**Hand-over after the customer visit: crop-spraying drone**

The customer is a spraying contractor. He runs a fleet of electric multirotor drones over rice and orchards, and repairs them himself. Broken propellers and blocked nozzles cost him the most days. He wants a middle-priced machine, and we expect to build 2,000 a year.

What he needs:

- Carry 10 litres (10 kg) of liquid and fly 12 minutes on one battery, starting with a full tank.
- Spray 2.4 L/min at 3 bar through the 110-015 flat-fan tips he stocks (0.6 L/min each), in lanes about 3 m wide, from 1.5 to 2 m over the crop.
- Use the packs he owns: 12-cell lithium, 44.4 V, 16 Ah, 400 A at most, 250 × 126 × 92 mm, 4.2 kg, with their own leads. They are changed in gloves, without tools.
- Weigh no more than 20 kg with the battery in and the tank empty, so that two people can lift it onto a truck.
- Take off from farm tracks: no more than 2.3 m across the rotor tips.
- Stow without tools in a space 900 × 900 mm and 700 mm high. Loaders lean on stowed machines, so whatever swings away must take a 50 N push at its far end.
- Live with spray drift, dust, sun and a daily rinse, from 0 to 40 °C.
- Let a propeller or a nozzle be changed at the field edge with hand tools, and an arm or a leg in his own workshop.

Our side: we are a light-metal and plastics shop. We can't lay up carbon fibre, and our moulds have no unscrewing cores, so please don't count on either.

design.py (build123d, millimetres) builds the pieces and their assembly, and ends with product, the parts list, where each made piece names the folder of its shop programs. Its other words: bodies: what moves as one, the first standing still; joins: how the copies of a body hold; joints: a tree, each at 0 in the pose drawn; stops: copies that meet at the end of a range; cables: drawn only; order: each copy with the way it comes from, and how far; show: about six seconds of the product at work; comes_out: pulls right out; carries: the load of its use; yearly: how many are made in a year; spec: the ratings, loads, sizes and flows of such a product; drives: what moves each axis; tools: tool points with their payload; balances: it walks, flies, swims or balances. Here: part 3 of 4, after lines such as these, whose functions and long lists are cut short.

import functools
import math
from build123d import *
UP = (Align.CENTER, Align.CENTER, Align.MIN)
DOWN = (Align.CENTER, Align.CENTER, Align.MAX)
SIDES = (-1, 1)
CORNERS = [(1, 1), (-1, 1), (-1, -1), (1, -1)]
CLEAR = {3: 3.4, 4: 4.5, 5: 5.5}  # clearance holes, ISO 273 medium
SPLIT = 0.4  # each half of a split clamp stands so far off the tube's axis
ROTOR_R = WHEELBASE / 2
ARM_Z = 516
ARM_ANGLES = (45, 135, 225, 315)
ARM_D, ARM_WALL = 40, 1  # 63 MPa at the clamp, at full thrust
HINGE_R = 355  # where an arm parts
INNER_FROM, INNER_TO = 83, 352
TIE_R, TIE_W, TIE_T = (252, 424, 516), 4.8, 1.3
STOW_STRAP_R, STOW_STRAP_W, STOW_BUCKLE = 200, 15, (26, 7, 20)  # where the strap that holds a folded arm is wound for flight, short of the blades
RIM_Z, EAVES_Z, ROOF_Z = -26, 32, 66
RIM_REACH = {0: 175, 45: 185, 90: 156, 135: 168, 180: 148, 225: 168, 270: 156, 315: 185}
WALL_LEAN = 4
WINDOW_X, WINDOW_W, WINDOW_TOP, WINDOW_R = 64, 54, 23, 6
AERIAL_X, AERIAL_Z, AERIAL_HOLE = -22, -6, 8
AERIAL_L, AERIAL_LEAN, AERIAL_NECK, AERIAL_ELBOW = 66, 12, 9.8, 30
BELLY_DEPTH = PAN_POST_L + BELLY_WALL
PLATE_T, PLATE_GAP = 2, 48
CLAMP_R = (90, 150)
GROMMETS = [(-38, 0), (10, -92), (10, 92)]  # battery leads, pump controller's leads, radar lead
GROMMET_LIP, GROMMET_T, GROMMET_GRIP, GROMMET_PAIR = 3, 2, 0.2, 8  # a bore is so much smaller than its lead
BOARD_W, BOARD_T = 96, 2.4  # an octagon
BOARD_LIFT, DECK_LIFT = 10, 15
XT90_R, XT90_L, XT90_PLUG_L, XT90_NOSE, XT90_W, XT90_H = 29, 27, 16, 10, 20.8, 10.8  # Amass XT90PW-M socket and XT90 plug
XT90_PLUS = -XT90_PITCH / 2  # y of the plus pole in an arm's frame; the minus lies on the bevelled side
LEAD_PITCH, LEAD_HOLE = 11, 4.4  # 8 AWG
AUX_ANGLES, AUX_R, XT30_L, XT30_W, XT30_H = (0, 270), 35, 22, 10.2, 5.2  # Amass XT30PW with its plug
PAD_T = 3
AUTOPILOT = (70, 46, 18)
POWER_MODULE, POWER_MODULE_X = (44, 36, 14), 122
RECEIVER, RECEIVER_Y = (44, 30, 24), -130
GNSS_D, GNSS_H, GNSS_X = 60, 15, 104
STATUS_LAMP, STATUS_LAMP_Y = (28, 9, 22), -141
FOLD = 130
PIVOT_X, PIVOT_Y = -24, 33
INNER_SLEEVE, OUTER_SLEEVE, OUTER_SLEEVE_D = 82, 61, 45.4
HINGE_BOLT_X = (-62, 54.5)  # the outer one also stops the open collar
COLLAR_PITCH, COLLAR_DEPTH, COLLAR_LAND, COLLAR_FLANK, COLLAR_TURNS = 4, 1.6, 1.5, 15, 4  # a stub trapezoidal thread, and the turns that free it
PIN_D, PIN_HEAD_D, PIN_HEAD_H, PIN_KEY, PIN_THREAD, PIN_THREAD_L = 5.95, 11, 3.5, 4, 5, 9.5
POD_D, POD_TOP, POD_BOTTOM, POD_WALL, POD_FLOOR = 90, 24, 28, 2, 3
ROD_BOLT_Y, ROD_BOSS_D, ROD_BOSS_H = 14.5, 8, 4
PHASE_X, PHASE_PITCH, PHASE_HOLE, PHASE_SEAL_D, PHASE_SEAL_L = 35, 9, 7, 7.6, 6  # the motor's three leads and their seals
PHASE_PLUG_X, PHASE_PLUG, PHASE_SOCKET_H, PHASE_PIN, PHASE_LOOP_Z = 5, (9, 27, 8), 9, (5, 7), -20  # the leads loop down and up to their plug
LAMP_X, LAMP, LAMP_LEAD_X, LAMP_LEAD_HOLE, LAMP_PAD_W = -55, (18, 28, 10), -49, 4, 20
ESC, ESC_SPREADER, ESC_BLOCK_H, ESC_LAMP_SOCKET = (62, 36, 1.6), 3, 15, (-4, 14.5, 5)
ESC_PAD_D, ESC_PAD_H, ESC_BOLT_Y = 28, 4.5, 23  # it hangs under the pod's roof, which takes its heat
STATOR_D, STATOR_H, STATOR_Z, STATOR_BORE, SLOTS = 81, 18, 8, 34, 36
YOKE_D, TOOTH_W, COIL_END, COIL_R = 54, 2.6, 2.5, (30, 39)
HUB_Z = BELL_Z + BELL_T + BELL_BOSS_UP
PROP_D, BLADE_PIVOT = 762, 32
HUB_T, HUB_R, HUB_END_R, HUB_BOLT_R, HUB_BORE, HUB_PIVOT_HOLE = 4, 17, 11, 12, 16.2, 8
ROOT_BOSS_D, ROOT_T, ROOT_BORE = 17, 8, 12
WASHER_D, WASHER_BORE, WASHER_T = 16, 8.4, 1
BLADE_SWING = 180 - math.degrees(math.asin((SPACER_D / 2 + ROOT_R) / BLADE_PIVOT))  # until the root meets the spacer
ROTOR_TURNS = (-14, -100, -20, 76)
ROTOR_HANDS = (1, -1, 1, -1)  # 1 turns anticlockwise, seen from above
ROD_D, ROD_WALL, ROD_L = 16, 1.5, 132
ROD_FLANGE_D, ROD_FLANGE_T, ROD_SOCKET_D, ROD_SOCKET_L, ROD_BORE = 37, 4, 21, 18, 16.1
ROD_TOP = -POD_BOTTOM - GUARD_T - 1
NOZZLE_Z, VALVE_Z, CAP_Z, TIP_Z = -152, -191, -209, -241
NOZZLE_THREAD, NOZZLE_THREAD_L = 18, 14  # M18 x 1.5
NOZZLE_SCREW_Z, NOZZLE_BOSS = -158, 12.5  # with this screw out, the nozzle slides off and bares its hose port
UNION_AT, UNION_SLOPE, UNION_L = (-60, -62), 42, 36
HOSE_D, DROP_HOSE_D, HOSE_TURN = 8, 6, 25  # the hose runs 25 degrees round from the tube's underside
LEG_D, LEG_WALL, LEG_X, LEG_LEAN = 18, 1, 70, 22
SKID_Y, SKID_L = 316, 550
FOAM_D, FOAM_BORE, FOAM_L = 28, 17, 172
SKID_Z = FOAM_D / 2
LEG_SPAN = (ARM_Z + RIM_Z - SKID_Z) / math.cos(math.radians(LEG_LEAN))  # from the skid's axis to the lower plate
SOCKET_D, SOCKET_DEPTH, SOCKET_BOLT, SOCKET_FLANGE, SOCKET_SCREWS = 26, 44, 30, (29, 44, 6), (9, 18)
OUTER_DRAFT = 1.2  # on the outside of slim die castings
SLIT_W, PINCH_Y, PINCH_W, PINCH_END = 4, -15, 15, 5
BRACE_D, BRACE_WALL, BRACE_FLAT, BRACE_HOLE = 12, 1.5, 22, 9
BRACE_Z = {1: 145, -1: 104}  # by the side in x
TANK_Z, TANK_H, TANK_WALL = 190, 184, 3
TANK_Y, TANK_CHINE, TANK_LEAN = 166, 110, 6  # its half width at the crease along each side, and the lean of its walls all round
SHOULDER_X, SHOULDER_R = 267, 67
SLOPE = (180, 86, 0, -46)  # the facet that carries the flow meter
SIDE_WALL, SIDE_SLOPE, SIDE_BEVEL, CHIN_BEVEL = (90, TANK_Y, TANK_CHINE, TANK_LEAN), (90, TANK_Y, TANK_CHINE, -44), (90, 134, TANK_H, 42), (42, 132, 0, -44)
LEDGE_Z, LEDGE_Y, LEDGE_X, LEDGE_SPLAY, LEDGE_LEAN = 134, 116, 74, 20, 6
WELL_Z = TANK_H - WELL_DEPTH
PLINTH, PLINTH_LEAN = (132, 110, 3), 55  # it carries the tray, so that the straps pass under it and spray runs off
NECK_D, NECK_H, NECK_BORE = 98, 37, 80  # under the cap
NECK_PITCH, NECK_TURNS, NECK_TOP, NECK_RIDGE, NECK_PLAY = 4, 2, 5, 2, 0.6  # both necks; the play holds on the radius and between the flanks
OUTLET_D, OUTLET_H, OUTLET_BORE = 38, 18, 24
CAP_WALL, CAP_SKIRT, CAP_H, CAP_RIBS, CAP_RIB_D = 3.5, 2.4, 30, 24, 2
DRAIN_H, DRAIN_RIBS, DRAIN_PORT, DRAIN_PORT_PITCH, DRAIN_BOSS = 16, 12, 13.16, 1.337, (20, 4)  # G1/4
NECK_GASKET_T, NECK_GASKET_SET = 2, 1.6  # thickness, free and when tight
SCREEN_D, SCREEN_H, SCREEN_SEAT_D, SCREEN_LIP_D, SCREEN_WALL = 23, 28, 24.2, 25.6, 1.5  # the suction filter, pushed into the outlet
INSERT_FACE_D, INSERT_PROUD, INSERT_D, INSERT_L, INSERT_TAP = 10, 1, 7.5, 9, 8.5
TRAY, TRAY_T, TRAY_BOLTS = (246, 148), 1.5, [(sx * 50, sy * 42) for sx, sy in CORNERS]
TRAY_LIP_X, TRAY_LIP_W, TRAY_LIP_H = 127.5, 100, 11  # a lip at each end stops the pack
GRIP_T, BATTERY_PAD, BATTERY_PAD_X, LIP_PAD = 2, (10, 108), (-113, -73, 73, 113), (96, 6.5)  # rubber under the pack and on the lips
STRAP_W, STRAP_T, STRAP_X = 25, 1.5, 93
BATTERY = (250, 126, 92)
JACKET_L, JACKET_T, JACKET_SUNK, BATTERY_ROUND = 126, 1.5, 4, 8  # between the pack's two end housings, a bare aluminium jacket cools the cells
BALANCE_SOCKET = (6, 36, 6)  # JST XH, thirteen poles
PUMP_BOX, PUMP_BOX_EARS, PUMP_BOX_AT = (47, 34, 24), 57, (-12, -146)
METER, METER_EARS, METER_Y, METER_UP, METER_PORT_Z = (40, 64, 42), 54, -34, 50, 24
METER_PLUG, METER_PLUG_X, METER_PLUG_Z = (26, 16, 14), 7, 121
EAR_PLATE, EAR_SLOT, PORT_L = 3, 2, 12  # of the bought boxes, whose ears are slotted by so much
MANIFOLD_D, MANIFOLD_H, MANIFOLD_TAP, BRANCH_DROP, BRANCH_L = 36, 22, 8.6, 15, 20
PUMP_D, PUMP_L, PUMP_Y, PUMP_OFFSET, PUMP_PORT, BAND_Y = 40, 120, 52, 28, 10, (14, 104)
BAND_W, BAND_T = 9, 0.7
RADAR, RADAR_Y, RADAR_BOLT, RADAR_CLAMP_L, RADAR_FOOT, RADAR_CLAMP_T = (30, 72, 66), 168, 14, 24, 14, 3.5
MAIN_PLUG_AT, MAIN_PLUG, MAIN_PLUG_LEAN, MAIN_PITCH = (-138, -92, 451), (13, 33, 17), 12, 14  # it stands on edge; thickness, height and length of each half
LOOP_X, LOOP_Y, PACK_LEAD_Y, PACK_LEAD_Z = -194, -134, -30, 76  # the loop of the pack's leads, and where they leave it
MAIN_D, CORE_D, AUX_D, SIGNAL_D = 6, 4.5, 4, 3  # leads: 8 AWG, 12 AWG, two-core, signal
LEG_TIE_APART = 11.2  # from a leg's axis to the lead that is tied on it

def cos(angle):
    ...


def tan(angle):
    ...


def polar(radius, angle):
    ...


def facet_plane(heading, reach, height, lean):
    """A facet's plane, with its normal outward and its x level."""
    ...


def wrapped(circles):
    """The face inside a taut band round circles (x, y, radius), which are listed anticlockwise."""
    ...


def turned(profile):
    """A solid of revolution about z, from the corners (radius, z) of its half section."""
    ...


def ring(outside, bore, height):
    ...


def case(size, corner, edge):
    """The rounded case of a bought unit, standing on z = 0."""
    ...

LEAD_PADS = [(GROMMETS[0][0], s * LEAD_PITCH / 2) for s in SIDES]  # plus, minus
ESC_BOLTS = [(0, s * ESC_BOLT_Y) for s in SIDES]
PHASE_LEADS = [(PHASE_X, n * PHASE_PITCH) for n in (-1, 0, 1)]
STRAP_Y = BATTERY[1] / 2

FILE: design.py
def make_suction_filter():
    """Its lip lies on the outlet's rim at z = 0. The mesh in its windows isn't drawn."""
    radius = SCREEN_D / 2
    with BuildPart() as cage:
        add(turned([(0, -SCREEN_H), (radius, -SCREEN_H), (radius, -TANK_WALL - 1), (SCREEN_SEAT_D / 2, -TANK_WALL), (SCREEN_SEAT_D / 2, 0), (SCREEN_LIP_D / 2, 0),
                    (SCREEN_LIP_D / 2, SCREEN_WALL), (radius - SCREEN_WALL, SCREEN_WALL), (radius - SCREEN_WALL, SCREEN_WALL - SCREEN_H), (0, SCREEN_WALL - SCREEN_H)]))
        with Locations(*[Pos(0, 0, -TANK_WALL - 1) * Rot(0, 0, turn) for turn in (0, 90)]):
            Box(2 * SCREEN_D, SCREEN_D / 2, SCREEN_H - 2 * TANK_WALL - 1, align=DOWN, mode=Mode.SUBTRACT)
    return cage.part


def make_tube_plug():
    grip_r = LEG_D / 2 - LEG_WALL + 0.25  # squeezed in the tube
    return turned([(grip_r - 2.5, -12), (grip_r - 1, -12), (grip_r, -10), (grip_r, 0), (FOAM_D / 2 - 1, 0), (FOAM_D / 2 - 1, 1), (FOAM_D / 2 - 4, 3), (0, 3), (0, 0), (grip_r - 2.5, 0)])


def band(big, small, apart, width, thick, head):
    """A strap drawn tight round two rounds, the second on +y, with its head on -x."""
    with BuildPart() as strap:
        with BuildSketch():
            add(wrapped([(0, 0, big / 2 + thick), (0, apart, small / 2 + thick)]))
            add(wrapped([(0, 0, big / 2), (0, apart, small / 2)]), mode=Mode.SUBTRACT)
        extrude(amount=width / 2, both=True)
        with Locations((-big / 2 - thick / 2, 0)):
            Box(*head, align=(Align.MAX, Align.CENTER, Align.CENTER))
    return strap.part


def make_cable_tie():
    return band(ARM_D, HOSE_D, (ARM_D + HOSE_D) / 2, TIE_W, TIE_T, (5, 8, 8))


def make_leg_tie():
    return band(LEG_D, AUX_D, LEG_TIE_APART, TIE_W, TIE_T, (5, 8, 8))


def make_lead_tie():
    return band(MAIN_D, MAIN_D, LEAD_PITCH, TIE_W, TIE_T, (7, 8, TIE_W))


def make_band_clamp():
    with BuildPart() as clamp:
        add(band(PUMP_D, BRACE_D, PUMP_OFFSET, BAND_W, BAND_T, (7, 13, BAND_W + 2)))
        with BuildSketch(Plane.XZ):  # the worm screw's head
            with Locations((-PUMP_D / 2 - 4.5, 0)):
                RegularPolygon(3.5, 6, major_radius=False)
        extrude(amount=12)
    return clamp.part


def make_battery_strap():
    high = BATTERY[2] + GRIP_T + TRAY_T
    with BuildPart() as strap:
        with BuildSketch(Plane.YZ):
            with Locations((0, high / 2)):
                RectangleRounded(2 * (STRAP_Y + STRAP_T), high + 2 * STRAP_T, STRAP_T)
                Rectangle(2 * STRAP_Y, high, mode=Mode.SUBTRACT)
        extrude(amount=STRAP_W / 2, both=True)
        with Locations((0, -STRAP_Y - STRAP_T / 2, 0.6 * high)):  # buckle
            Box(STRAP_W + 5, 4, 16, align=(Align.CENTER, Align.MAX, Align.CENTER))
    return strap.part


def make_stow_strap():
    """As it flies, in two turns round an inner arm. Stowed, it goes once round a guard post and the next arm's hinge sleeve."""
    with BuildPart() as strap:
        add(ring(ARM_D + 4 * STRAP_T, ARM_D, STOW_STRAP_W))
        with Locations((0, ARM_D / 2 + STRAP_T, STOW_STRAP_W / 2)):  # buckle
            Box(*STOW_BUCKLE, align=(Align.CENTER, Align.MIN, Align.CENTER))
    return strap.part


def battery_waist(sunk):
    """The pack's section, so far inside its end housings."""
    with BuildSketch() as waist:
        with Locations((0, BATTERY[2] / 2)):
            RectangleRounded(BATTERY[1] - 2 * sunk, BATTERY[2] - 2 * sunk, BATTERY_ROUND + JACKET_SUNK - sunk)
    return waist.sketch


def make_battery():
    with BuildPart() as pack:
        with GridLocations((BATTERY[0] + JACKET_L) / 2, 0, 2, 1):  # the end housings
            Box((BATTERY[0] - JACKET_L) / 2, *BATTERY[1:], align=UP)
        uprights = pack.edges().filter_by(Axis.Z).group_by(Axis.X)
        fillet(uprights[0] + uprights[-1], BATTERY_ROUND)
        fillet(pack.edges().group_by(Axis.Z)[-1], 3)
        with BuildSketch(Plane.YZ):  # the cells
            add(battery_waist(JACKET_SUNK + JACKET_T))
        extrude(amount=JACKET_L / 2, both=True)
        with Locations((-BATTERY[0] / 2, 0, BATTERY[2] / 2)):
            Box(*BALANCE_SOCKET, align=(Align.MIN, Align.CENTER, Align.CENTER), mode=Mode.SUBTRACT)
    return pack.part


def make_pack_jacket():
    with BuildPart() as jacket:
        with BuildSketch(Plane.YZ):
            add(battery_waist(JACKET_SUNK))
            add(battery_waist(JACKET_SUNK + JACKET_T), mode=Mode.SUBTRACT)
        extrude(amount=JACKET_L / 2, both=True)
    return jacket.part


def xt_body(length, width, height):
    """An Amass connector along +x, keyed by two bevelled edges on the side of its minus pole, +y."""
    with BuildPart() as body:
        Box(length, width, height, align=(Align.MIN, Align.CENTER, Align.MIN))
        chamfer(body.edges().filter_by(Axis.X).group_by(Axis.Y)[-1], height / 3)
    return body.part


def xt90_nose():
    """The part of the plug that goes into the socket's shroud."""
    return xt_body(XT90_NOSE, XT90_W - 2, XT90_H - 2)


def make_xt90_socket():
    with BuildPart() as socket:
        add(xt_body(XT90_L, XT90_W, XT90_H))
        with Locations((XT90_L - XT90_NOSE, 0, 1)):
            add(xt90_nose(), mode=Mode.SUBTRACT)
    return socket.part


def make_xt90_plug():
    with BuildPart() as plug:
        add(xt_body(XT90_PLUG_L, XT90_W, XT90_H))
        with Locations((-XT90_NOSE, 0, 1)):
            add(xt90_nose())
    return plug.part


def make_motor_plug():
    """Its face is z = 0, and its three pins point down."""
    with BuildPart() as plug:
        Box(*PHASE_PLUG, align=UP)
        chamfer(plug.edges().filter_by(Axis.Z).group_by(Axis.Y)[-1], 2)
        with GridLocations(0, PHASE_PITCH, 1, 3):
            Cylinder(PHASE_PIN[0] / 2, PHASE_PIN[1], align=DOWN)
    return plug.part


def make_meter_plug():
    with BuildPart() as plug:
        add(case(METER_PLUG, 3, 2))
        with Locations((0, 0, METER_PLUG[2])):  # its latch
            Box(METER_PLUG[0] / 2, 5, 1.5, align=UP)
    return plug.part


def make_xt30():
    return xt_body(XT30_L, XT30_W, XT30_H)


def make_main_plug():
    return xt_body(MAIN_PLUG[2], MAIN_PLUG[1], MAIN_PLUG[0])


def make_autopilot():
    with BuildPart() as unit:
        add(case(AUTOPILOT, 4, 1.5))
        with Locations((0, 0, AUTOPILOT[2])):  # two rows of keyed sockets
            with GridLocations(8, AUTOPILOT[1] - 14, 7, 2):
                Box(5.5, 8, 3, align=DOWN, mode=Mode.SUBTRACT)
    return unit.part


def make_power_module():
    with BuildPart() as unit:
        add(case(POWER_MODULE, 3, 1))
        with Locations((0, 0, POWER_MODULE[2])):  # cooling ribs
            with GridLocations(0, 5, 1, 6):
                Box(POWER_MODULE[0] - 10, 2.5, 2, align=DOWN, mode=Mode.SUBTRACT)
    return unit.part


SMA_D, SMA_PITCH, SMA_L = 6.35, 0.706, 6  # SMA, 1/4-36 UNS


def make_receiver():
    with BuildPart() as unit:
        add(case(RECEIVER, 3, 1.5))
        with Locations((0, -RECEIVER[1] / 2, AERIAL_Z + PLATE_GAP / 2)):
            Cylinder(SMA_D / 2, 2 * (SMA_L + 1), rotation=(90, 0, 0), mode=Mode.SUBTRACT)
    return unit.part


def make_aerial():
    """z = 0 is the receiver's face; the whip rises along y."""
    with BuildPart() as aerial:
        Cylinder(SMA_D / 2, SMA_L, align=DOWN)
        add(turned([(0, 0), (3.6, 0), (3.6, AERIAL_NECK), (5, AERIAL_NECK), (5, AERIAL_ELBOW + 5), (0, AERIAL_ELBOW + 5)]))  # its shoulder shuts the canopy's hole
        with Locations(Pos(0, 0, AERIAL_ELBOW) * Rot(0, 0, AERIAL_LEAN) * Rot(-90, 0, 0)):
            Cone(4.5, 2.5, AERIAL_L, align=UP)
    return aerial.part


def make_gnss():
    with BuildPart() as puck:
        Cylinder(GNSS_D / 2, GNSS_H, align=UP)
        fillet(puck.edges().sort_by(Axis.Z)[-1], 6)
    return puck.part


def make_status_lamp():
    return case(STATUS_LAMP, 2, 1)


def make_arm_lamp():
    return case(LAMP, 7, 5)


def make_motor_controller():
    """z = 0 is the back of its heat spreader; the board carries the bridge, two capacitors, the sockets for motor and lamp, and the block that the arm's cables end in."""
    top = ESC_SPREADER + ESC[2]
    with BuildPart() as unit:
        with BuildSketch():
            Rectangle(ESC[0] - 2, ESC_PAD_D + 2)
            SlotCenterToCenter(2 * ESC_BOLT_Y, ROD_BOSS_D + 1, rotation=90)
            with Locations(*ESC_BOLTS):
                Circle(CLEAR[3] / 2, mode=Mode.SUBTRACT)
        extrude(amount=ESC_SPREADER)
        with Locations((0, 0, ESC_SPREADER)):
            Box(*ESC, align=UP)
        with Locations((-ESC[0] / 2, 0, top)):
            Box(9, ESC[1] - 6, ESC_BLOCK_H, align=(Align.MIN, Align.CENTER, Align.MIN))
        with Locations((20, 0, top)):
            with GridLocations(8, 11.5, 2, 3):
                Box(6.5, 9.5, 2.3, align=UP)
        with Locations(*[(-14.5, s * 9, top) for s in SIDES]):
            Cylinder(6.25, 20, align=UP)
        with Locations((ESC_LAMP_SOCKET[0], -ESC_LAMP_SOCKET[1], top)):
            Box(5, 6, ESC_LAMP_SOCKET[2], align=UP)
        with Locations((PHASE_PLUG_X, 0, top + PHASE_SOCKET_H)):
            Box(*PHASE_PLUG[:2], PHASE_SOCKET_H, align=DOWN)
            with GridLocations(0, PHASE_PITCH, 1, 3):
                Cylinder(PHASE_PIN[0] / 2, PHASE_PIN[1], align=DOWN, mode=Mode.SUBTRACT)
    return unit.part


def make_nozzle_body():
    """Heights as on the pod; the drip valve points along +x."""
    floor = ROD_TOP - ROD_L
    with BuildPart() as body:
        add(turned([(2, CAP_Z - NOZZLE_THREAD_L), (NOZZLE_THREAD / 2, CAP_Z - NOZZLE_THREAD_L), (NOZZLE_THREAD / 2, floor - 4), (11, floor - 2), (11, NOZZLE_Z), (ROD_BORE / 2, NOZZLE_Z), (ROD_BORE / 2, floor), (2, floor)]))
        with Locations((0, 0, floor)):  # the hose's port stands in the rod
            add(port(DROP_HOSE_D))
            Cylinder(2, PORT_L, mode=Mode.SUBTRACT)
        with Locations(Pos(-NOZZLE_BOSS, 0, NOZZLE_SCREW_Z) * Rot(0, 90, 0)):
            Cylinder(4, 3, align=UP)
            Cylinder(3 / 2, NOZZLE_BOSS - ROD_D / 2 + 1, align=UP, mode=Mode.SUBTRACT)  # M3
        with Locations(Pos(0, 0, VALVE_Z) * Rot(0, 90, 0)):
            add(turned([(0, 4), (7, 4), (15, 12), (17, 12), (17, 27), (14, 30), (8, 30), (7, 42), (0, 42)]))
    return body.part


def make_nozzle_cap():
    with BuildPart() as cap:
        add(turned([(0.6, TIP_Z), (4, TIP_Z), (6, TIP_Z + 6), (11, TIP_Z + 8), (14, TIP_Z + 13), (14, CAP_Z - 3), (12, CAP_Z), (NOZZLE_THREAD / 2, CAP_Z),
                    (NOZZLE_THREAD / 2, CAP_Z - NOZZLE_THREAD_L), (2, CAP_Z - NOZZLE_THREAD_L), (2, TIP_Z + 4)]))
        with Locations(*[(0, s * 16, CAP_Z - 11) for s in SIDES]):  # wings to turn it by
            Box(5, 8, 14)
    return cap.part


def port(hose):
    """A push-in port along +z."""
    radius = hose / 2 + 2.8
    return turned([(0, 0), (radius, 0), (radius, PORT_L - 3), (radius - 1.5, PORT_L - 3), (radius - 1.5, PORT_L - 1.5), (radius - 0.5, PORT_L - 1.5), (radius - 0.5, PORT_L), (hose / 2 + 0.1, PORT_L), (hose / 2 + 0.1, 2), (0, 2)])


def make_hose_union():
    with BuildPart() as union:
        Cylinder(5, UNION_L - 2 * PORT_L)
        for turn, hose in ((0, DROP_HOSE_D), (180, HOSE_D)):
            with Locations(Rot(turn, 0, 0) * Pos(0, 0, UNION_L / 2 - PORT_L)):
                add(port(hose))
        Cylinder(2, UNION_L, mode=Mode.SUBTRACT)
    return union.part


def make_branch_tee():
    with BuildPart() as tee:
        Cylinder(DRAIN_PORT / 2, 7, align=DOWN)
        with BuildSketch():
            RegularPolygon(8, 6, major_radius=False)
        extrude(amount=6)
        Cylinder(5, BRANCH_DROP, align=UP)
        with Locations((0, 0, BRANCH_DROP)):
            Cylinder(5.4, 2 * (BRANCH_L - PORT_L), rotation=(0, 90, 0))
            with Locations(*[Rot(0, s * 90, 0) * Pos(0, 0, BRANCH_L - PORT_L) for s in SIDES]):
                add(port(DROP_HOSE_D))
            Cylinder(2, 2 * BRANCH_L, rotation=(0, 90, 0), mode=Mode.SUBTRACT)
        Cylinder(3, 2 * BRANCH_DROP + 2, mode=Mode.SUBTRACT)
    return tee.part


def make_manifold():
    with BuildPart() as manifold:
        Cylinder(MANIFOLD_D / 2, MANIFOLD_H, align=DOWN)
        for angle in (*ARM_ANGLES, 270):
            with Locations(facet_plane(angle, 0, -MANIFOLD_H / 2, 0)):
                Cylinder(6, MANIFOLD_D / 2 + 1, align=UP)
                with Locations((0, 0, MANIFOLD_D / 2 + 1)):
                    add(port(HOSE_D))
        for angle in (*ARM_ANGLES, 270):
            with Locations(facet_plane(angle, 0, -MANIFOLD_H / 2 - 1, 0)):
                Cylinder(2.5, MANIFOLD_D / 2 + 4, align=UP, mode=Mode.SUBTRACT)
        Cylinder(4 / 2, MANIFOLD_TAP, align=DOWN, mode=Mode.SUBTRACT)  # M4
    return manifold.part


def eared_box(size, ears):
    """A bought box with a slotted ear for an M4 screw at each end of x."""
    with BuildPart() as box:
        add(case(size, 4, 2))
        with BuildSketch():
            SlotCenterToCenter(ears + EAR_SLOT, 12)
            with GridLocations(ears, 0, 2, 1):
                SlotCenterToCenter(EAR_SLOT, CLEAR[4], mode=Mode.SUBTRACT)
        extrude(amount=EAR_PLATE)
    return box.part


def make_pump_controller():
    return eared_box(PUMP_BOX, PUMP_BOX_EARS)


def make_flow_meter():
    with BuildPart() as meter:
        add(eared_box(METER, METER_EARS))
        with Locations(*[Pos(s * PUMP_PORT, -METER[1] / 2, METER_PORT_Z) * Rot(90, 0, 0) for s in SIDES]):
            add(port(DROP_HOSE_D))
        with Locations(Pos(0, METER[1] / 2, METER_PORT_Z) * Rot(-90, 0, 0)):
            add(port(HOSE_D))
    return meter.part


PUMP_ROTOR = [(2.5, -PUMP_L + 3), (2.5, -PUMP_L + 14), (13, -PUMP_L + 14), (13, -PUMP_L + 54), (2.5, -PUMP_L + 54), (2.5, -44)]  # armature on its shaft


def make_pump():
    """The head's face is z = 0, with the motor behind it."""
    radius = PUMP_D / 2
    with BuildPart() as pump:
        add(turned([(0, 0), (0, -PUMP_L), (radius - 3, -PUMP_L), (radius, 3 - PUMP_L), (radius, -60), (radius - 1.5, -60), (radius - 1.5, -56), (radius, -56), (radius, -30),
                    (radius - 1.5, -30), (radius - 1.5, -28), (radius, -28), (radius, -2), (radius - 2, 0)]))
        with Locations(*[(s * PUMP_PORT, 0) for s in SIDES]):
            add(port(DROP_HOSE_D))
        with Locations((0, -PUMP_PORT - 1)):  # the cap of its bypass valve
            Cylinder(4.5, 6, align=UP)
        add(turned([(0, 2.9 - PUMP_L), (2.55, 2.9 - PUMP_L), (2.55, 13 - PUMP_L), (13.5, 13 - PUMP_L), (13.5, 55 - PUMP_L), (2.55, 55 - PUMP_L), (2.55, -54), (14, -54), (14, -34), (0, -34)]), mode=Mode.SUBTRACT)
    return pump.part

def make_pump_rotor():
    with BuildPart() as rotor:
        add(turned([(0, PUMP_ROTOR[0][1]), *PUMP_ROTOR, (0, PUMP_ROTOR[-1][1])]))
        with Locations((2, 0, PUMP_ROTOR[-1][1])):  # the eccentric that works the diaphragm
            Cylinder(9.5, 8)
    return rotor.part


def make_radar():
    """The cross tube runs along y through its foot."""
    with BuildPart() as radar:
        with Locations((0, 0, RADAR_FOOT)):
            add(case((RADAR[2], RADAR[1], RADAR[0]), 14, 5))
        with Locations((0, 0, SPLIT)):
            Box(2 * RADAR_BOLT + 10, RADAR_CLAMP_L, RADAR_FOOT, align=UP)
        Cylinder(BRACE_D / 2, 2 * RADAR_CLAMP_L, rotation=(90, 0, 0), mode=Mode.SUBTRACT)
        with Locations(*[(s * RADAR_BOLT, 0) for s in SIDES]):
            Cylinder(4 / 2, 10, align=UP, mode=Mode.SUBTRACT)  # M4
    return radar.part


# ---------------------------------------------------------------- where things stand

def on(frames, *places):
    """Each place, in each of the frames."""
    return [frame * place for frame in frames for place in places]


def at(points, z, turn=Rot()):
    return [Pos(x, y, z) * turn for x, y in points]


def up_leg(sx, sy, length):
    """A leg's frame, so far from the skid's axis."""
    return Rot(0, 0, 90 + 90 * sy) * Pos(-sx * sy * LEG_X, -SKID_Y, SKID_Z) * Rot(-LEG_LEAN, 0, 0) * Pos(0, 0, length)


FLIP = Rot(180, 0, 0)
OUTWARD = Plane.YZ.location  # z along x, y up
FLOOR_Z, DECKHEAD_Z = -PLATE_GAP / 2, PLATE_GAP / 2  # the plates' inner faces
TOP_Z, PAN_Z = DECKHEAD_Z + PLATE_T, RIM_Z - BELLY_DEPTH
BOARD_Z = FLOOR_Z + BOARD_LIFT
DECK_Z = BOARD_Z + BOARD_T + DECK_LIFT
AUTOPILOT_Z = DECK_Z + PLATE_T + PAD_T
ESC_Z = POD_TOP - POD_FLOOR - ESC_PAD_H
ESC_FACE_Z = ESC_Z - ESC_SPREADER - ESC[2]  # its parts hang from here
TRAY_Z = WELL_Z + PLINTH[2] + INSERT_PROUD
PACK_Z = TRAY_Z + TRAY_T + GRIP_T

BODY, TANK = Pos(0, 0, ARM_Z), Pos(0, 0, TANK_Z)
ARMS = [BODY * Rot(0, 0, angle) for angle in ARM_ANGLES]
HINGES, PODS = on(ARMS, Pos(HINGE_R, 0)), on(ARMS, Pos(ROTOR_R, 0))
PIVOTS, MOTORS = on(HINGES, Pos(PIVOT_X, PIVOT_Y)), on(PODS, Pos(0, 0, POD_TOP))
ROTORS = [motor * Rot(0, 0, turn) for motor, turn in zip(MOTORS, ROTOR_TURNS)]
HUBS = on(ROTORS, Pos(0, 0, HUB_Z))
BLADE_PLACES = [Rot(0, 0, turn) * Pos(BLADE_PIVOT, 0, HUB_T + WASHER_T + ROOT_T / 2) for turn in (0, 180)]
UNION = Pos(UNION_AT[0], 0, UNION_AT[1]) * Rot(0, 90 + UNION_SLOPE, 0)
SOCKETS = [up_leg(sx, sy, LEG_SPAN) for sx, sy in CORNERS]
SOCKET_SEAT = SOCKET_D / 2 - (SOCKET_FLANGE[1] * tan(LEG_LEAN) / 2 + SOCKET_BOLT - 3) * tan(OUTER_DRAFT)
TEES = [up_leg(sx, sy, 0) * Rot(90, 0, 0) for sx, sy in CORNERS]
TANK_CLAMP_AT = (TANK_Z + LEDGE_Z + INSERT_PROUD - SKID_Z) / cos(LEG_LEAN)
TANK_CLAMPS = [up_leg(sx, sy, TANK_CLAMP_AT) for sx, sy in CORNERS]
BRACE_CLAMPS = [up_leg(sx, sy, (BRACE_Z[sx] + BRACE_WALL - SKID_Z) / cos(LEG_LEAN)) for sx, sy in CORNERS]
LEG_TIES = [up_leg(sx, sy, TANK_CLAMP_AT - below) * Rot(0, 0, turn) for sx, sy, below, turn in ((1, 1, 85, -90), (1, -1, 120, 30), (-1, -1, 160, 0))]
PINCH_SEAT = PINCH_W / 2 - (PINCH_END - PINCH_Y) * tan(LEG_LEAN) * tan(OUTER_DRAFT)
SKID_ENDS = [Pos(0, sy * SKID_Y, SKID_Z) * Rot(0, sx * 90, 0) * Pos(0, 0, SKID_L / 2) for sx, sy in CORNERS]
PUMPS = [Plane((s * (LEG_X - PUMP_OFFSET), -s * PUMP_Y, BRACE_Z[s]), (0, 0, 1), (0, s, 0)).location for s in (1, -1)]
RADAR_AT = Plane((LEG_X, RADAR_Y, BRACE_Z[1]), (0, 0, 1), (1, 0, 0)).location
FILLER = TANK * Pos(SHOULDER_X, 0, TANK_H + NECK_H)
OUTLET = TANK * Pos(0, 0, -OUTLET_H) * FLIP
BRANCH = OUTLET * Pos(0, 0, NECK_GASKET_SET + CAP_WALL + DRAIN_BOSS[1]) * Rot(0, 0, 90)
PUMP_BOX_ON = TANK * Pos(*PUMP_BOX_AT, LEDGE_Z + INSERT_PROUD)
METER_ON = TANK * facet_plane(*SLOPE).location * Pos(-METER_Y, METER_UP, INSERT_PROUD)
METER_PLUG_ON = TANK * facet_plane(270, *SIDE_WALL[1:]).location * Pos(METER_PLUG_X, METER_PLUG_Z - TANK_CHINE)
MAIN_PLUG_ON = Pos(*MAIN_PLUG_AT) * Rot(0, MAIN_PLUG_LEAN, 0) * Plane.YZ.location  # x points into the aircraft's half, y up to the minus pole
LIP_PADS = [TANK * facet_plane(heading, -TRAY_LIP_X, TRAY_Z + TRAY_LIP_H - LIP_PAD[1] / 2, 0).location for heading in (0, 180)]
BOARD_TOP = [BODY * Rot(0, 0, angle) * Pos(0, 0, BOARD_Z + BOARD_T) for angle in ARM_ANGLES + AUX_ANGLES]
NEAR_WALL = BODY * facet_plane(270, RIM_REACH[270], RIM_Z, WALL_LEAN).location

SCREWS = {"Seat screw": "ISO4762 M3x8", "Limit screw": "ISO4762 M3x8", "Clamp bolt": "ISO4762 M3x20", "Top plate screw": "ISO7380 M3x8", "Socket screw": "ISO7380 M4x8", "Leg bolt": "ISO4762 M4x30",
          "Board screw": "ISO7380 M3x6", "Deck screw": "ISO7380 M3x6", "Pan post screw": "ISO7380 M3x6", "Pan screw": "ISO7380 M3x6",
          "Canopy post screw": "ISO7380 M3x8", "Canopy screw": "ISO7380 M3x8", "Manifold screw": "ISO7380 M4x8",
          "Inner hinge bolt": "ISO4762 M3x55", "Outer hinge bolt": "ISO4762 M3x50", "Pod clamp screw": "ISO4762 M3x12", "Pod screw": "ISO4762 M3x40", "Peg screw": "ISO7380 M3x6",
          "Controller screw": "ISO4762 M3x8", "Guard foot screw": "ISO7380 M4x10", "Guard top screw": "ISO7380 M4x10", "Flange screw": "ISO4762 M3x12", "Nozzle screw": "ISO7380 M3x6",
          "Motor screw": "ISO4762 M4x8", "Shaft screw": "ISO7380 M5x10", "Hub screw": "ISO4762 M3x25", "Tee bolt": "ISO4762 M3x16", "Skid bolt": "ISO7380 M3x30", "Pinch screw": "ISO4762 M3x14",
          "Tank screw": "ISO4762 M4x12", "Cross tube bolt": "ISO4762 M4x14", "Radar screw": "ISO4762 M4x12", "Tray screw": "ISO7380 M4x10", "Box screw": "ISO4762 M4x10", "Meter screw": "ISO4762 M4x10"}
NUTS = {"Leg nut": 4, "Inner hinge nut": 3, "Outer hinge nut": 3, "Pin nut": PIN_THREAD, "Tee nut": 3, "Skid nut": 3, "Cross tube nut": 4}
# Screws in tapped metal are set with medium thread locker; the bolts across tubes are pins, and their nuts are only snug.


# ---------------------------------------------------------------- cables and hoses

def spot(frame, *point):
    return (frame * Pos(*point)).position


def lead(d, finish, *runs):
    """A cable or hose along straights with rounded corners. A run is a body, a frame and the corners in it."""
    corners = [(body, spot(frame, *point)) for body, frame, *points in runs for point in points]
    ways = [(b - a).normalized() for (_, a), (_, b) in zip(corners, corners[1:])]
    through = [(*corners[0], ways[0])]
    for (body, corner), before, after in zip(corners[1:], ways, ways[1:]):
        half, radius = before.get_angle(after) / 2, BEND_RATIO * d
        if half > 1:
            through.append((body, corner - before * radius * tan(half), before))
            if half > 25:
                through.append((body, corner + (after - before).normalized() * radius * (1 / cos(half) - 1), (before + after).normalized()))
        through.append((body, corner + after * radius * tan(half), after))
    through.append((*corners[-1], ways[-1]))
    return {"d": d, "finish": finish, "through": [[body, [round(v, 2) for v in point], [round(v, 3) for v in way]] for body, point, way in through]}


BEND_RATIO = 3.2
BLACK_LEAD, RED_LEAD, PALE_HOSE = "black rubber", "#7a1a14 plastic", "#d9c46a plastic"
COIL_FROM, COIL_STEP, COIL_HALF, COIL_GAP = 429, 17, 13, 7  # each lead lies in a loose coil in the outer tube: over 90 mm of slack, where the fold takes 77
LOOM_Y, LOOM_Z, SIGNAL_Z = 9, BOARD_Z + BOARD_T + XT90_H / 2, 6  # in the tubes they pass beside the hinge bolts
HOSE_Y, HOSE_Z = polar((ARM_D + HOSE_D) / 2, HOSE_TURN - 90)
HOSE_SAG, MANIFOLD_Z = -45, PAN_Z - MANIFOLD_H / 2
WORLD = Pos()


def slack(k, place, corners):
    """The coil of the lead in that place of the bundle."""
    square = CORNERS[-1:] + CORNERS[:-1]
    return f"arm {k + 1}", ARMS[k], *[(COIL_FROM + place * COIL_GAP + n * COIL_STEP, *[COIL_HALF * s for s in square[n % 4]]) for n in range(corners)]


def arm_leads(k):
    arm, pod, outer = ARMS[k], PODS[k], f"arm {k + 1}"
    block, block_z, side = -ESC[0] / 2, ESC_FACE_Z - ESC_BLOCK_H / 2, CORNERS[k]
    socket, past_bolt = (side[0] * 24, side[1] * (AUTOPILOT[1] / 2 - 7)), HINGE_R + HINGE_BOLT_X[1] + 2
    seated = UNION_L / 2 - PORT_L + 2  # the hoses are pushed home in the union
    ties = [[(r + s * 6, HOSE_Y, HOSE_Z) for s in SIDES] for r in TIE_R]
    (lamp_x, lamp_y, lamp_h), loop_z = ESC_LAMP_SOCKET, -14  # the lamp's lead has 60 mm to spare, so that the lower shell can hang open
    return [
        *[lead(CORE_D, colour, ("frame", arm, (XT90_R + XT90_L + XT90_PLUG_L, cup, LOOM_Z), (INNER_FROM + 10, cup, LOOM_Z), (CLAMP_R[1], LOOM_Y, z), (INNER_TO - 50, LOOM_Y, z)),
               (outer, arm, (past_bolt, LOOM_Y, z)), slack(k, place, 10), (outer, pod, (block - 12, y, block_z), (block, y, block_z)))
          for place, (colour, cup, z, y) in enumerate(((RED_LEAD, XT90_PLUS, LOOM_Z, LOOM_Y - CORE_D), (BLACK_LEAD, -XT90_PLUS, LOOM_Z + CORE_D + 1, LOOM_Y + 1)))],
        lead(SIGNAL_D, BLACK_LEAD, ("frame", BODY, (*socket, AUTOPILOT_Z + AUTOPILOT[2] - 3), (*socket, 38)),
             ("frame", arm, (56, LOOM_Y, 38), (56, LOOM_Y, SIGNAL_Z), (INNER_TO - 50, LOOM_Y, SIGNAL_Z)), (outer, arm, (past_bolt, LOOM_Y, SIGNAL_Z)),
             slack(k, 2, 9), (outer, pod, (block - 20, -LOOM_Y, block_z), (block, -LOOM_Y, block_z))),
        *[lead(CORE_D, BLACK_LEAD, (outer, pod, (PHASE_PLUG_X, y, ESC_FACE_Z - PHASE_SOCKET_H - PHASE_PLUG[2]), (PHASE_PLUG_X, y, PHASE_LOOP_Z), (x, y, PHASE_LOOP_Z), (x, y, POD_TOP + STATOR_Z - COIL_END)))
          for x, y in PHASE_LEADS],
        lead(2.5, RED_LEAD, (outer, pod, (lamp_x, lamp_y, ESC_FACE_Z - lamp_h), (lamp_x, lamp_y, loop_z), (lamp_x, -21, loop_z), (block + 6, -21, loop_z), (block + 6, 0, loop_z + 3),
                             (LAMP_LEAD_X, 0, loop_z + 6), (LAMP_LEAD_X, 0, -POD_TOP))),
        lead(HOSE_D, PALE_HOSE, ("frame", arm, (MANIFOLD_D / 2 + PORT_L + 1, 0, MANIFOLD_Z), (RIM_REACH[135], HOSE_Y, MANIFOLD_Z), *ties[0], (HINGE_R - 45, HOSE_Y, HOSE_SAG)),
             (outer, arm, (HINGE_R + 28, HOSE_Y, HOSE_SAG), *ties[1], *ties[2]), (outer, pod * UNION, (0, 0, -UNION_L - 2), (0, 0, -seated))),
        lead(DROP_HOSE_D, PALE_HOSE, (outer, pod * UNION, (0, 0, seated), (0, 0, -UNION_AT[0] / cos(UNION_SLOPE))), (outer, pod, (0, 0, ROD_TOP - ROD_L + 2))),
    ]


def battery_leads():
    """From the board down to the main plug, and from there in a loop to the pack; the plus is the lower pole."""
    pack_z, leads = TANK_Z + PACK_Z + PACK_LEAD_Z, []
    for (x, y), s, colour in zip(LEAD_PADS, SIDES, (RED_LEAD, BLACK_LEAD)):
        apart = s * MAIN_PITCH / 2
        pole_x, pole_y, pole_z = spot(MAIN_PLUG_ON, 0, apart, 0)
        leads += [lead(MAIN_D, colour, ("frame", BODY, (x, y, BOARD_Z)), ("frame", WORLD, (x, y, pole_z), (pole_x, y, pole_z), (pole_x, pole_y + MAIN_PLUG[2], pole_z))),
                  lead(MAIN_D, colour, ("frame", WORLD, (pole_x, pole_y - MAIN_PLUG[2], pole_z), (pole_x, LOOP_Y, pole_z), (LOOP_X - apart / 2, LOOP_Y, pole_z - MAIN_PITCH),
                                        (LOOP_X - apart / 2, PACK_LEAD_Y + apart, pack_z), (-BATTERY[0] / 2, PACK_LEAD_Y + apart, pack_z)))]
    return leads


def centre_leads():
    side_z, aux_z, pair = AUTOPILOT_Z + 6, BOARD_Z + BOARD_T + XT30_H / 2, GROMMET_PAIR / 2
    nose, flank, module_x, module_z = AUTOPILOT[0] / 2, AUTOPILOT[1] / 2, POWER_MODULE_X - POWER_MODULE[0] / 2, FLOOR_Z + POWER_MODULE[2] / 2
    near, far, under, box_top, box_side = GROMMETS[1], GROMMETS[2], PAN_Z - 16, PUMP_BOX[2], -PUMP_BOX[1] / 2
    plug_end, plug_z = METER_PLUG[0] / 2, METER_PLUG[2] / 2
    return [
        lead(AUX_D, RED_LEAD, ("frame", BODY, (AUX_R + XT30_L, 0, aux_z), (module_x - 28, 0, aux_z), (module_x - 12, 0, module_z), (module_x, 0, module_z))),
        lead(SIGNAL_D, RED_LEAD, ("frame", BODY, (module_x, 10, module_z), (module_x - 22, 10, module_z), (nose + 18, 10, side_z), (nose, 10, side_z))),
        lead(SIGNAL_D, BLACK_LEAD, ("frame", BODY, (nose, 0, side_z + 6), (nose + 10, 0, side_z + 6), (nose + 22, 0, TOP_Z + 5), (GNSS_X - GNSS_D / 2, 0, TOP_Z + 5))),
        lead(SIGNAL_D, BLACK_LEAD, ("frame", BODY, (AERIAL_X, -flank, side_z), (AERIAL_X, -62, side_z), (AERIAL_X, -92, AERIAL_Z), (AERIAL_X, RECEIVER_Y + RECEIVER[1] / 2, AERIAL_Z))),
        lead(SIGNAL_D, BLACK_LEAD, ("frame", BODY, (22, -flank, side_z), (22, -95, side_z), (WINDOW_X - 8, -122, side_z), (WINDOW_X - 8, STATUS_LAMP_Y + STATUS_LAMP[1] / 2, side_z))),
        lead(AUX_D + 1, BLACK_LEAD, ("frame", BODY, (0, -AUX_R - XT30_L, aux_z), (0, -63, aux_z), (near[0] - pair, near[1], aux_z + 8), (near[0] - pair, near[1], under), (near[0] - pair, -122, under - 35)),
             ("frame", PUMP_BOX_ON, (-pair, 0, box_top + 22), (-pair, 0, box_top))),
        lead(SIGNAL_D + 1, BLACK_LEAD, ("frame", BODY, (near[0] + pair, -flank, side_z), (near[0] + pair, near[1], side_z), (near[0] + pair, near[1], under), (near[0] + pair, -122, under - 35)),
             ("frame", PUMP_BOX_ON, (pair, 0, box_top + 22), (pair, 0, box_top))),
        lead(SIGNAL_D, BLACK_LEAD, ("frame", BODY, (far[0], flank, side_z), (*far, side_z), (*far, under)),
             ("frame", up_leg(1, 1, LEG_SPAN), (16, 0, -75)), ("frame", LEG_TIES[0], (0, 16, 50), (0, LEG_TIE_APART, 15), (0, LEG_TIE_APART, -15), (0, 16, -60)),
             ("frame", RADAR_AT, (0, -RADAR[1] / 2 - 24, RADAR_FOOT + 12), (0, -RADAR[1] / 2, RADAR_FOOT + 12))),
        lead(SIGNAL_D, BLACK_LEAD, ("frame", PUMP_BOX_ON, (8, box_side, 5), (8, box_side - 11, 5)), ("frame", METER_PLUG_ON, (plug_end + 12, 20, plug_z), (plug_end + 12, 0, plug_z), (plug_end, 0, plug_z))),
        lead(SIGNAL_D, BLACK_LEAD, ("frame", METER_PLUG_ON, (-plug_end, 0, plug_z), (-plug_end - 20, 0, plug_z)),
             ("frame", up_leg(-1, -1, TANK_CLAMP_AT), (4, 16, -42), (-4, 13, -95)), ("frame", METER_ON, (METER[0] / 2 + 24, 14, 12), (METER[0] / 2, 14, 12))),
        lead(AUX_D, BLACK_LEAD, ("frame", PUMP_BOX_ON, (18, box_side, 12), (18, box_side - 15, 12)), ("frame", up_leg(1, -1, TANK_CLAMP_AT), (-17, 8, 6), (-12, 8, -26), (-6, 10, -60)),
             ("frame", LEG_TIES[1], (0, LEG_TIE_APART, 10), (0, LEG_TIE_APART, -30)), ("frame", PUMPS[0], (0, 0, -PUMP_L - 30), (0, 0, -PUMP_L))),
        lead(AUX_D, BLACK_LEAD, ("frame", PUMP_BOX_ON, (-12, box_side, 12), (-12, box_side - 17, 12)), ("frame", up_leg(-1, -1, TANK_CLAMP_AT), (17, 6, 6), (12, 6, -30), (1, 11.5, -70)),
             ("frame", LEG_TIES[2], (0, LEG_TIE_APART, 10), (0, LEG_TIE_APART, -40)), ("frame", PUMPS[1], (10, PUMP_OFFSET, 2 * PUMP_Y + PUMP_L + 30), (10, PUMP_OFFSET, -PUMP_L - 22), (0, 0, -PUMP_L - 22), (0, 0, -PUMP_L))),
    ]


def tank_hoses():
    inlet, outlet = -METER[1] / 2 - PORT_L, METER[1] / 2 + PORT_L
    return [
        *[lead(DROP_HOSE_D, BLACK_LEAD, ("frame", BRANCH, (s * BRANCH_L, 0, BRANCH_DROP), (s * 44, 0, BRANCH_DROP)), ("frame", pump, (-PUMP_PORT, 0, PUMP_Y + 44), (-PUMP_PORT, 0, PORT_L)))
          for s, pump in zip(SIDES, PUMPS)],
        lead(DROP_HOSE_D, BLACK_LEAD, ("frame", PUMPS[0], (PUMP_PORT, 0, PORT_L), (PUMP_PORT, 0, PUMP_Y + 62), (PUMP_PORT - 5, -72, PUMP_Y + 62), (PUMP_PORT - 5, -72, PUMP_Y + METER_Y + PUMP_PORT)),
             ("frame", METER_ON, (-PUMP_PORT, inlet - 38, METER_PORT_Z), (-PUMP_PORT, inlet, METER_PORT_Z))),
        lead(DROP_HOSE_D, BLACK_LEAD, ("frame", PUMPS[1], (PUMP_PORT, 0, PORT_L), (PUMP_PORT, 0, PUMP_Y)), ("frame", METER_ON, (PUMP_PORT, inlet - 45, METER_PORT_Z), (PUMP_PORT, inlet, METER_PORT_Z))),
        lead(HOSE_D, PALE_HOSE, ("frame", METER_ON, (0, outlet, METER_PORT_Z), (0, outlet + 40, METER_PORT_Z)), ("frame", WORLD, (-176, -134, 282), (-150, -146, 318), (-100, -176, 346), (-92, -112, 452)),
             ("frame", BODY, (0, -70, MANIFOLD_Z), (0, -MANIFOLD_D / 2 - PORT_L - 1, MANIFOLD_Z))),
    ]


# ---------------------------------------------------------------- names, joins and order

def some(name, count, k=0):
    """The k-th lot of so many copies."""
    return [f"{name}-{k * count + n + 1}" for n in range(count)]


def xyz(vector):
    return [round(v, 4) for v in vector]


def way(frame, *direction):
    return xyz(spot(frame, *direction) - frame.position)


ABOVE, BELOW = [0, 0, 1], [0, 0, -1]


def put(copies, side=None, travel=20, **how):
    return {"put": copies, **({"from": side, "travel": travel} if side else {}), **how}


def group(name, steps, side, travel):
    """Pieces put together aside, then fitted as one."""
    return [{"group": name, "steps": steps}, put([f"@{name}"], side, travel)]


def blades(k):
    return some("CCW blade" if ROTOR_HANDS[k] > 0 else "CW blade", 2, k // 2)


def arm_lamp(k):
    return some("Red lamp" if CORNERS[k][0] > 0 else "Green lamp", 1, k // 2)


def lot(k, **counts):
    """The copies of several pieces that belong to the k-th arm or leg."""
    return [copy for name, count in counts.items() for copy in some(name.replace("_", " "), count, k)]


def motor_steps(k):
    """Every ring slides into its place, so that no force passes through the balls."""
    inner, outer = lot(k, Bearing_inner_ring=2), lot(k, Bearing_outer_ring=2)
    bell = [put(lot(k, Flux_ring=1)), put(lot(k, Magnet_ring=1), BELOW, 40), put(lot(k, Bell=1), ABOVE), put(lot(k, Motor_shaft=1), ABOVE, 50)]
    return [put(lot(k, Stator_carrier=1)), put([outer[1], inner[1]], BELOW, 40), put(lot(k, Stator=1, Winding=1), ABOVE, 30), *group(f"bell {k + 1}", bell, ABOVE, 50),
            put(lot(k, Bearing_spacer=1, Shaft_spacer=1), BELOW, 30), put([outer[0], inner[0]], BELOW), put(lot(k, Shaft_washer=1), BELOW), put(lot(k, Shaft_screw=1), BELOW)]


def outer_arm_steps(k):
    out, back = way(ARMS[k], 1, 0, 0), way(ARMS[k], -1, 0, 0)
    upper = [put(lot(k, Upper_pod=1)), *group(f"motor {k + 1}", motor_steps(k), ABOVE, 30), put(lot(k, Motor_screw=4, Lead_seal=3), BELOW, 30),
             put(lot(k, Motor_controller=1), BELOW, 40), put(lot(k, Controller_screw=2, Motor_plug=1), BELOW)]
    lower = [put(lot(k, Lower_pod=1)), put(lot(k, Threaded_pod_insert=2) + arm_lamp(k), BELOW), put(lot(k, Pod_gasket=1), ABOVE, 30)]
    guard = [put(lot(k, Guard_base=1)), put(lot(k, Guard_post=2), ABOVE), put(lot(k, Guard_foot_screw=2), BELOW)]
    rod = [put(lot(k, Rod_flange=1)), put(lot(k, Drop_rod=1), BELOW, 30), put(lot(k, Rod_pin=1), out, 30)]
    return [put(lot(k, Outer_arm=1)), *group(f"upper pod {k + 1}", upper, ABOVE, 40), put(lot(k, Peg_screw=3), ABOVE), *group(f"lower pod {k + 1}", lower, BELOW, 50),
            put(lot(k, Pod_clamp_screw=4), BELOW), *group(f"guard {k + 1}", guard, BELOW, 90), put(lot(k, Pod_screw=2), BELOW, 50),
            put(lot(k, Guard_rail=1), ABOVE), put(lot(k, Guard_top_screw=2), ABOVE), *group(f"drop rod {k + 1}", rod, BELOW, 20), put(lot(k, Flange_screw=2), BELOW),
            put(lot(k, Nozzle=1), BELOW), put(lot(k, Nozzle_screw=1), back), put(lot(k, Nozzle_cap=1), BELOW)]


def fold_steps(k):
    """The outer arm comes with its leads and their plug, which passes through hinge and inner tube to the board."""
    out, bushes, freed = way(ARMS[k], 1, 0, 0), lot(k, Pivot_bush=2), COLLAR_TURNS * COLLAR_PITCH
    knuckle = [put(lot(k, Outer_hinge=1)), put(bushes[:1], ABOVE), put(bushes[1:], BELOW)]
    return [*group(f"knuckle {k + 1}", knuckle, out, 50), put(lot(k, Hinge_pin=1), ABOVE, 90), put(lot(k, Pin_washer=1), BELOW), put(lot(k, Pin_nut=1), BELOW),
            {"group": f"collar {k + 1}", "steps": [put(lot(k, Lock_collar=1)), put(lot(k, Drag_ring=1), out)]},
            put([f"@collar {k + 1}"], path=[way(ARMS[k], length, 0, 0) for length in (freed, OUTER_SLEEVE + 5)], lead=COLLAR_PITCH, at=xyz(HINGES[k].position)),
            *group(f"outer arm {k + 1}", outer_arm_steps(k), out, 70), put(lot(k, Outer_hinge_bolt=1), ABOVE, 65), put(lot(k, Outer_hinge_nut=1), BELOW),
            put(lot(k, XT90_plug=1), path=[way(ARMS[k], XT90_NOSE + 0.5, 0, 0), [0, 0, PLATE_GAP]])]


def inner_arm_steps(k):
    return [put(lot(k, Inner_arm=1)), put(lot(k, Arm_boot=1), way(ARMS[k], -1, 0, 0), 120), put(lot(k, Inner_hinge=1), way(ARMS[k], 1, 0, 0), 80),
            put(lot(k, Inner_hinge_bolt=1), ABOVE, 65), put(lot(k, Inner_hinge_nut=1), BELOW)]


def propeller_steps(k):
    bushed = [step for copy, bush in zip(blades(k), lot(k, Blade_bush=2)) for step in group(copy, [put([copy]), put([bush], ABOVE)], ABOVE, 20)]
    propeller = [put(lot(k, Hub_base=1)), put(lot(k, Hub_spacer=1, Lower_blade_washer=2), ABOVE), *bushed, put(lot(k, Upper_blade_washer=2), ABOVE), put(lot(k, Wave_washer=2), ABOVE),
                 put(lot(k, Hub_cap=1), ABOVE), put(lot(k, Blade_bolt=2), ABOVE, 30), put(lot(k, Jam_washer=2), BELOW), put(lot(k, Jam_nut=2), BELOW)]
    return [*group(f"propeller {k + 1}", propeller, ABOVE, 20), put(lot(k, Hub_screw=4), ABOVE, 30)]


def leg_steps(k):
    down, across, back = way(SOCKETS[k], 0, 0, -1), way(SOCKETS[k], 1, 0, 0), way(SOCKETS[k], -1, 0, 0)
    return [put(lot(k, Leg=1), down, 220), put(lot(k, Leg_bolt=1), across, 40), put(lot(k, Leg_nut=1), back),
            put([f"Leg clamp-{k + 5}"], down, 160), put([f"Pinch screw-{k + 1}", f"Pinch screw-{k + 5}"], across)]


def tee_steps(k):
    front, back, halves = way(TEES[k], 0, 0, 1), way(TEES[k], 0, 0, -1), lot(k, Tee_half=2)
    return [put(halves[:1], front), put(halves[1:], back), put(lot(k, Tee_bolt=2, Skid_bolt=1), front, 35), put(lot(k, Tee_nut=2, Skid_nut=1), back)]


def centre_steps():
    """The seats are screwed down first. Each tube drops on its limit screw, and is clamped before the next is laid."""
    board = [put(["Distribution board-1"]), put(some("XT90 socket", 4) + some("XT30 connector", 2), ABOVE)]
    pan = [put(["Belly pan-1"]), put(["Manifold-1"], BELOW), put(["Manifold screw-1"], ABOVE)]
    arms = [step for k in range(4) for step in (*group(f"inner arm {k + 1}", inner_arm_steps(k), ABOVE, 50), put(lot(k, Arm_clamp=2), ABOVE, 30), put(lot(k, Clamp_bolt=4), ABOVE, 30))]
    return [put(["Lower plate-1"]), *[put(lot(k, Leg_socket=1), BELOW) for k in range(4)], put(some("Socket screw", 16), ABOVE), put(some("Pan post", 4), BELOW), put(["Canopy seal-1"], ABOVE),
            put(some("Pan post screw", 4) + some("Board post", 4) + some("Arm seat", 8) + ["Power module-1", "Receiver-1"], ABOVE),
            put(some("Board screw", 4) + some("Seat screw", 16) + some("Limit screw", 4), BELOW), *group("board", board, ABOVE, 30),
            put(["Battery grommet-1", "Pump grommet-1", "Radar grommet-1"], BELOW), put(["Lead tie-1"], in_place="tied"), put(some("Deck post", 4), ABOVE), put(["Deck-1"], ABOVE),
            put(some("Deck screw", 4) + ["Damping pad-1"], ABOVE), put(["Flight controller-1"], ABOVE), *arms, *group("belly pan", pan, BELOW, 60), put(some("Pan screw", 4), BELOW)]


def closing_steps():
    inward, outward = way(NEAR_WALL, 0, 0, -1), way(NEAR_WALL, 0, 0, 1)
    top = [put(["Top plate-1"]), put(some("Canopy post", 4) + ["Satellite antenna-1"], ABOVE), put(some("Canopy post screw", 4) + ["Status lamp-1"], BELOW)]
    canopy = [put(["Canopy-1"]), put(["Lamp window-1"], inward), put(["Window frame-1", "Breather-1"], outward)]
    return [*group("top plate", top, ABOVE, 40), put(some("Top plate screw", 16), ABOVE), *group("canopy", canopy, ABOVE, 110),
            put(some("Seal washer", 4), ABOVE), put(some("Canopy screw", 4), ABOVE), put(["Aerial-1"], [0, -1, 0])]


def tank_steps():
    outward = way(METER_ON, 0, 0, 1)
    cap = [put(["Filler cap-1"]), put(["Vent valve-1", "Filler gasket-1"], BELOW, 40)]
    return [put(["Tank-1"]), put(some("Threaded tank insert", 10), ABOVE), put(some("Threaded tank insert", 2, 5), outward), put(["Flow meter-1"], outward), put(some("Meter screw", 2), outward),
            put(["Meter plug-1"], way(METER_PLUG_ON, 0, 0, 1)), put(["Pump controller-1", "Battery tray-1"], ABOVE), put(some("Box screw", 2) + some("Tray washer", 4) + some("Battery pad", 4), ABOVE),
            put(some("Tray screw", 4), ABOVE), *[put([copy], way(pad, 0, 0, 1)) for copy, pad in zip(some("Lip pad", 2), LIP_PADS)], put(["Suction filter-1"], BELOW, 35), put(["Outlet gasket-1"], BELOW),
            put(["Outlet cap-1"], BELOW, lead=NECK_PITCH, at=xyz(OUTLET.position)), put(["Branch tee-1"], BELOW), put(["Strainer-1"], ABOVE, 45),
            {"group": "filler cap", "steps": cap}, put(["@filler cap"], ABOVE, 32, lead=NECK_PITCH, at=xyz(FILLER.position)),
            put(some("Leg clamp", 4), ABOVE, 60), put(some("Tank screw", 4), ABOVE)]


def gear_steps():
    steps = group("tank", tank_steps(), BELOW, 100) + [step for k in range(4) for step in leg_steps(k)]
    steps += [put(["Upper cross tube-1", "Lower cross tube-1"], BELOW), put(some("Cross tube bolt", 4), BELOW), put(some("Cross tube nut", 4), ABOVE, 10)]
    for k, pump in enumerate(PUMPS):
        steps += [put(lot(k, Pump_saddle=1), way(pump, 0, -1, 0)), put(lot(k, Pump=1, Pump_rotor=1), way(pump, 0, -1, 0), 10), put(lot(k, Band_clamp=2), in_place="opened")]
    steps += [put(["Radar-1"], [1, 0, 0]), put(["Radar clamp-1"], [-1, 0, 0]), put(some("Radar screw", 2), [-1, 0, 0]), put(some("Skid", 2), BELOW)]
    for k, end in enumerate(SKID_ENDS):
        steps += [*tee_steps(k), put(lot(k, Foam_sleeve=1), way(end, 0, 0, 1), FOAM_L + 10), put(lot(k, Tube_plug=1), way(end, 0, 0, 1))]
    return steps


def arm_joins(k):
    pairs = [("Inner hinge", "Inner arm", "glue"), ("Outer hinge", "Outer arm", "glue"), ("Arm boot", "Inner arm", "press"), ("Upper pod", "Outer arm", "clamp"), ("Lower pod", "Outer arm", "clamp"),
             ("Motor plug", "Motor controller", "press"), ("Drop rod", "Rod flange", "glue"), ("Rod pin", "Rod flange", "press"),
             ("Stator", "Stator carrier", "glue"), ("Magnet ring", "Flux ring", "glue"), ("Flux ring", "Bell", "glue"), ("Motor shaft", "Bell", "press"),
             ("XT90 plug", "XT90 socket", "press"), ("Inner tie", "Inner arm", "tie"), ("Stow strap", "Inner arm", "tie")]
    n, skid = k + 1, f"Skid-{k // 2 + 1}"
    return ([[f"{a}-{n}", f"{b}-{n}", how] for a, b, how in pairs] + [[*arm_lamp(k), f"Lower pod-{n}", "glue"], [f"XT90 socket-{n}", "Distribution board-1", "solder"]]
            + [[copy, f"{host}-{n}", how] for name, count, host, how in (("Pivot bush", 2, "Outer hinge", "press"), ("Bearing outer ring", 2, "Stator carrier", "glue"),
               ("Lead seal", 3, "Upper pod", "press"), ("Threaded pod insert", 2, "Lower pod", "press"), ("Outer tie", 2, "Outer arm", "tie"), ("Tee half", 2, "Leg", "clamp")) for copy in some(name, count, k)]
            + [[bush, copy, "press"] for bush, copy in zip(lot(k, Blade_bush=2), blades(k))] + [[f"Leg clamp-{m}", f"Leg-{n}", "clamp"] for m in (n, n + 4)]
            + [[f"Foam sleeve-{n}", skid, "press"], [f"Tube plug-{n}", skid, "press"]])


def arm_bodies(k):
    n = k + 1
    return {f"arm {n}": arm_lamp(k) + lot(k, Outer_hinge=1, Pivot_bush=2, Outer_arm=1, Outer_hinge_bolt=1, Outer_hinge_nut=1, Outer_tie=2, Upper_pod=1, Lower_pod=1, Pod_gasket=1, Peg_screw=3,
                                          Pod_clamp_screw=4, Pod_screw=2, Motor_controller=1, Controller_screw=2, Motor_plug=1, Guard_base=1, Guard_post=2, Guard_rail=1, Guard_foot_screw=2,
                                          Guard_top_screw=2, Rod_flange=1, Rod_pin=1, Flange_screw=2, Drop_rod=1, Nozzle=1, Nozzle_screw=1, Nozzle_cap=1, Hose_union=1, Stator_carrier=1,
                                          Motor_screw=4, Bearing_outer_ring=2, Bearing_spacer=1, Stator=1, Winding=1, Lead_seal=3, Threaded_pod_insert=2),
            f"collar {n}": lot(k, Lock_collar=1, Drag_ring=1),
            f"rotor {n}": lot(k, Bell=1, Flux_ring=1, Magnet_ring=1, Motor_shaft=1, Shaft_spacer=1, Shaft_washer=1, Shaft_screw=1, Bearing_inner_ring=2, Hub_base=1, Hub_spacer=1, Hub_cap=1,
                              Hub_screw=4, Blade_bolt=2, Jam_nut=2, Jam_washer=2, Lower_blade_washer=2, Upper_blade_washer=2, Wave_washer=2),
            **{f"blade {n}{letter}": [copy, bush] for letter, copy, bush in zip("ab", blades(k), lot(k, Blade_bush=2))}}


UNLOCKED, BLADE_STOWED = 360 * COLLAR_TURNS, 88


def stowed(k):
    """Collar off the nose, and both blades turned back along the arm."""
    n = k + 1
    return {f"collar {n}": UNLOCKED, f"rotor {n}": 90 - ROTOR_TURNS[k], f"blade {n}a": BLADE_STOWED, f"blade {n}b": -BLADE_STOWED}


def arm_joints(k):
    n = k + 1
    return [{"name": f"fold {n}", "type": "hinge", "on": "frame", "moves": f"arm {n}", "at": xyz(PIVOTS[k].position), "axis": ABOVE, "range": [0, FOLD],
             "after": stowed(k), "holds_by": [f"Lock collar-{n}", f"Inner hinge-{n}"]},
            {"name": f"collar {n}", "type": "screw", "on": f"arm {n}", "moves": f"collar {n}", "at": xyz(HINGES[k].position), "axis": way(ARMS[k], 1, 0, 0),
             "pitch": COLLAR_PITCH, "range": [0, UNLOCKED], "holds_by": [f"Drag ring-{n}", f"Outer hinge-{n}"]},
            {"name": f"rotor {n}", "type": "hinge", "on": f"arm {n}", "moves": f"rotor {n}", "at": xyz(MOTORS[k].position), "axis": ABOVE},
            *[{"name": f"blade {n}{letter}", "type": "hinge", "on": f"rotor {n}", "moves": f"blade {n}{letter}", "at": xyz((HUBS[k] * place).position), "axis": ABOVE,
               "range": [-round(BLADE_SWING, 1), round(BLADE_SWING, 1)], "holds_by": [washer, copy]}
              for letter, place, washer, copy in zip("ab", BLADE_PLACES, some("Upper blade washer", 2, k), blades(k))]]


def arm_stops(k):
    n = k + 1
    return [{"joint": f"fold {n}", "at": angle, "between": [f"Outer hinge-{n}", f"Inner hinge-{n}"]} for angle in (0, FOLD)]


BLACK, ANODISED, YELLOW, NATURAL, STAINLESS, RUBBER = "#1c1c1e plastic", "#202022 anodised", "#f5b81c plastic", "#d9d08a plastic", "stainless steel", "black rubber"
PAINTED = "#202022 paint"
HARD_ALLOY, TUBE, SHEET, DIE_CAST, NYLON, EPDM = "aluminium 7075-T6", "aluminium 6061-T6", "aluminium 5052-H32", "aluminium A380", "PA6-GF30", "rubber EPDM"


def made(folder, material, finish, *threads):
    return {"folder": folder, "material": material, "finish": finish, **({"threads": list(threads)} if threads else {})}
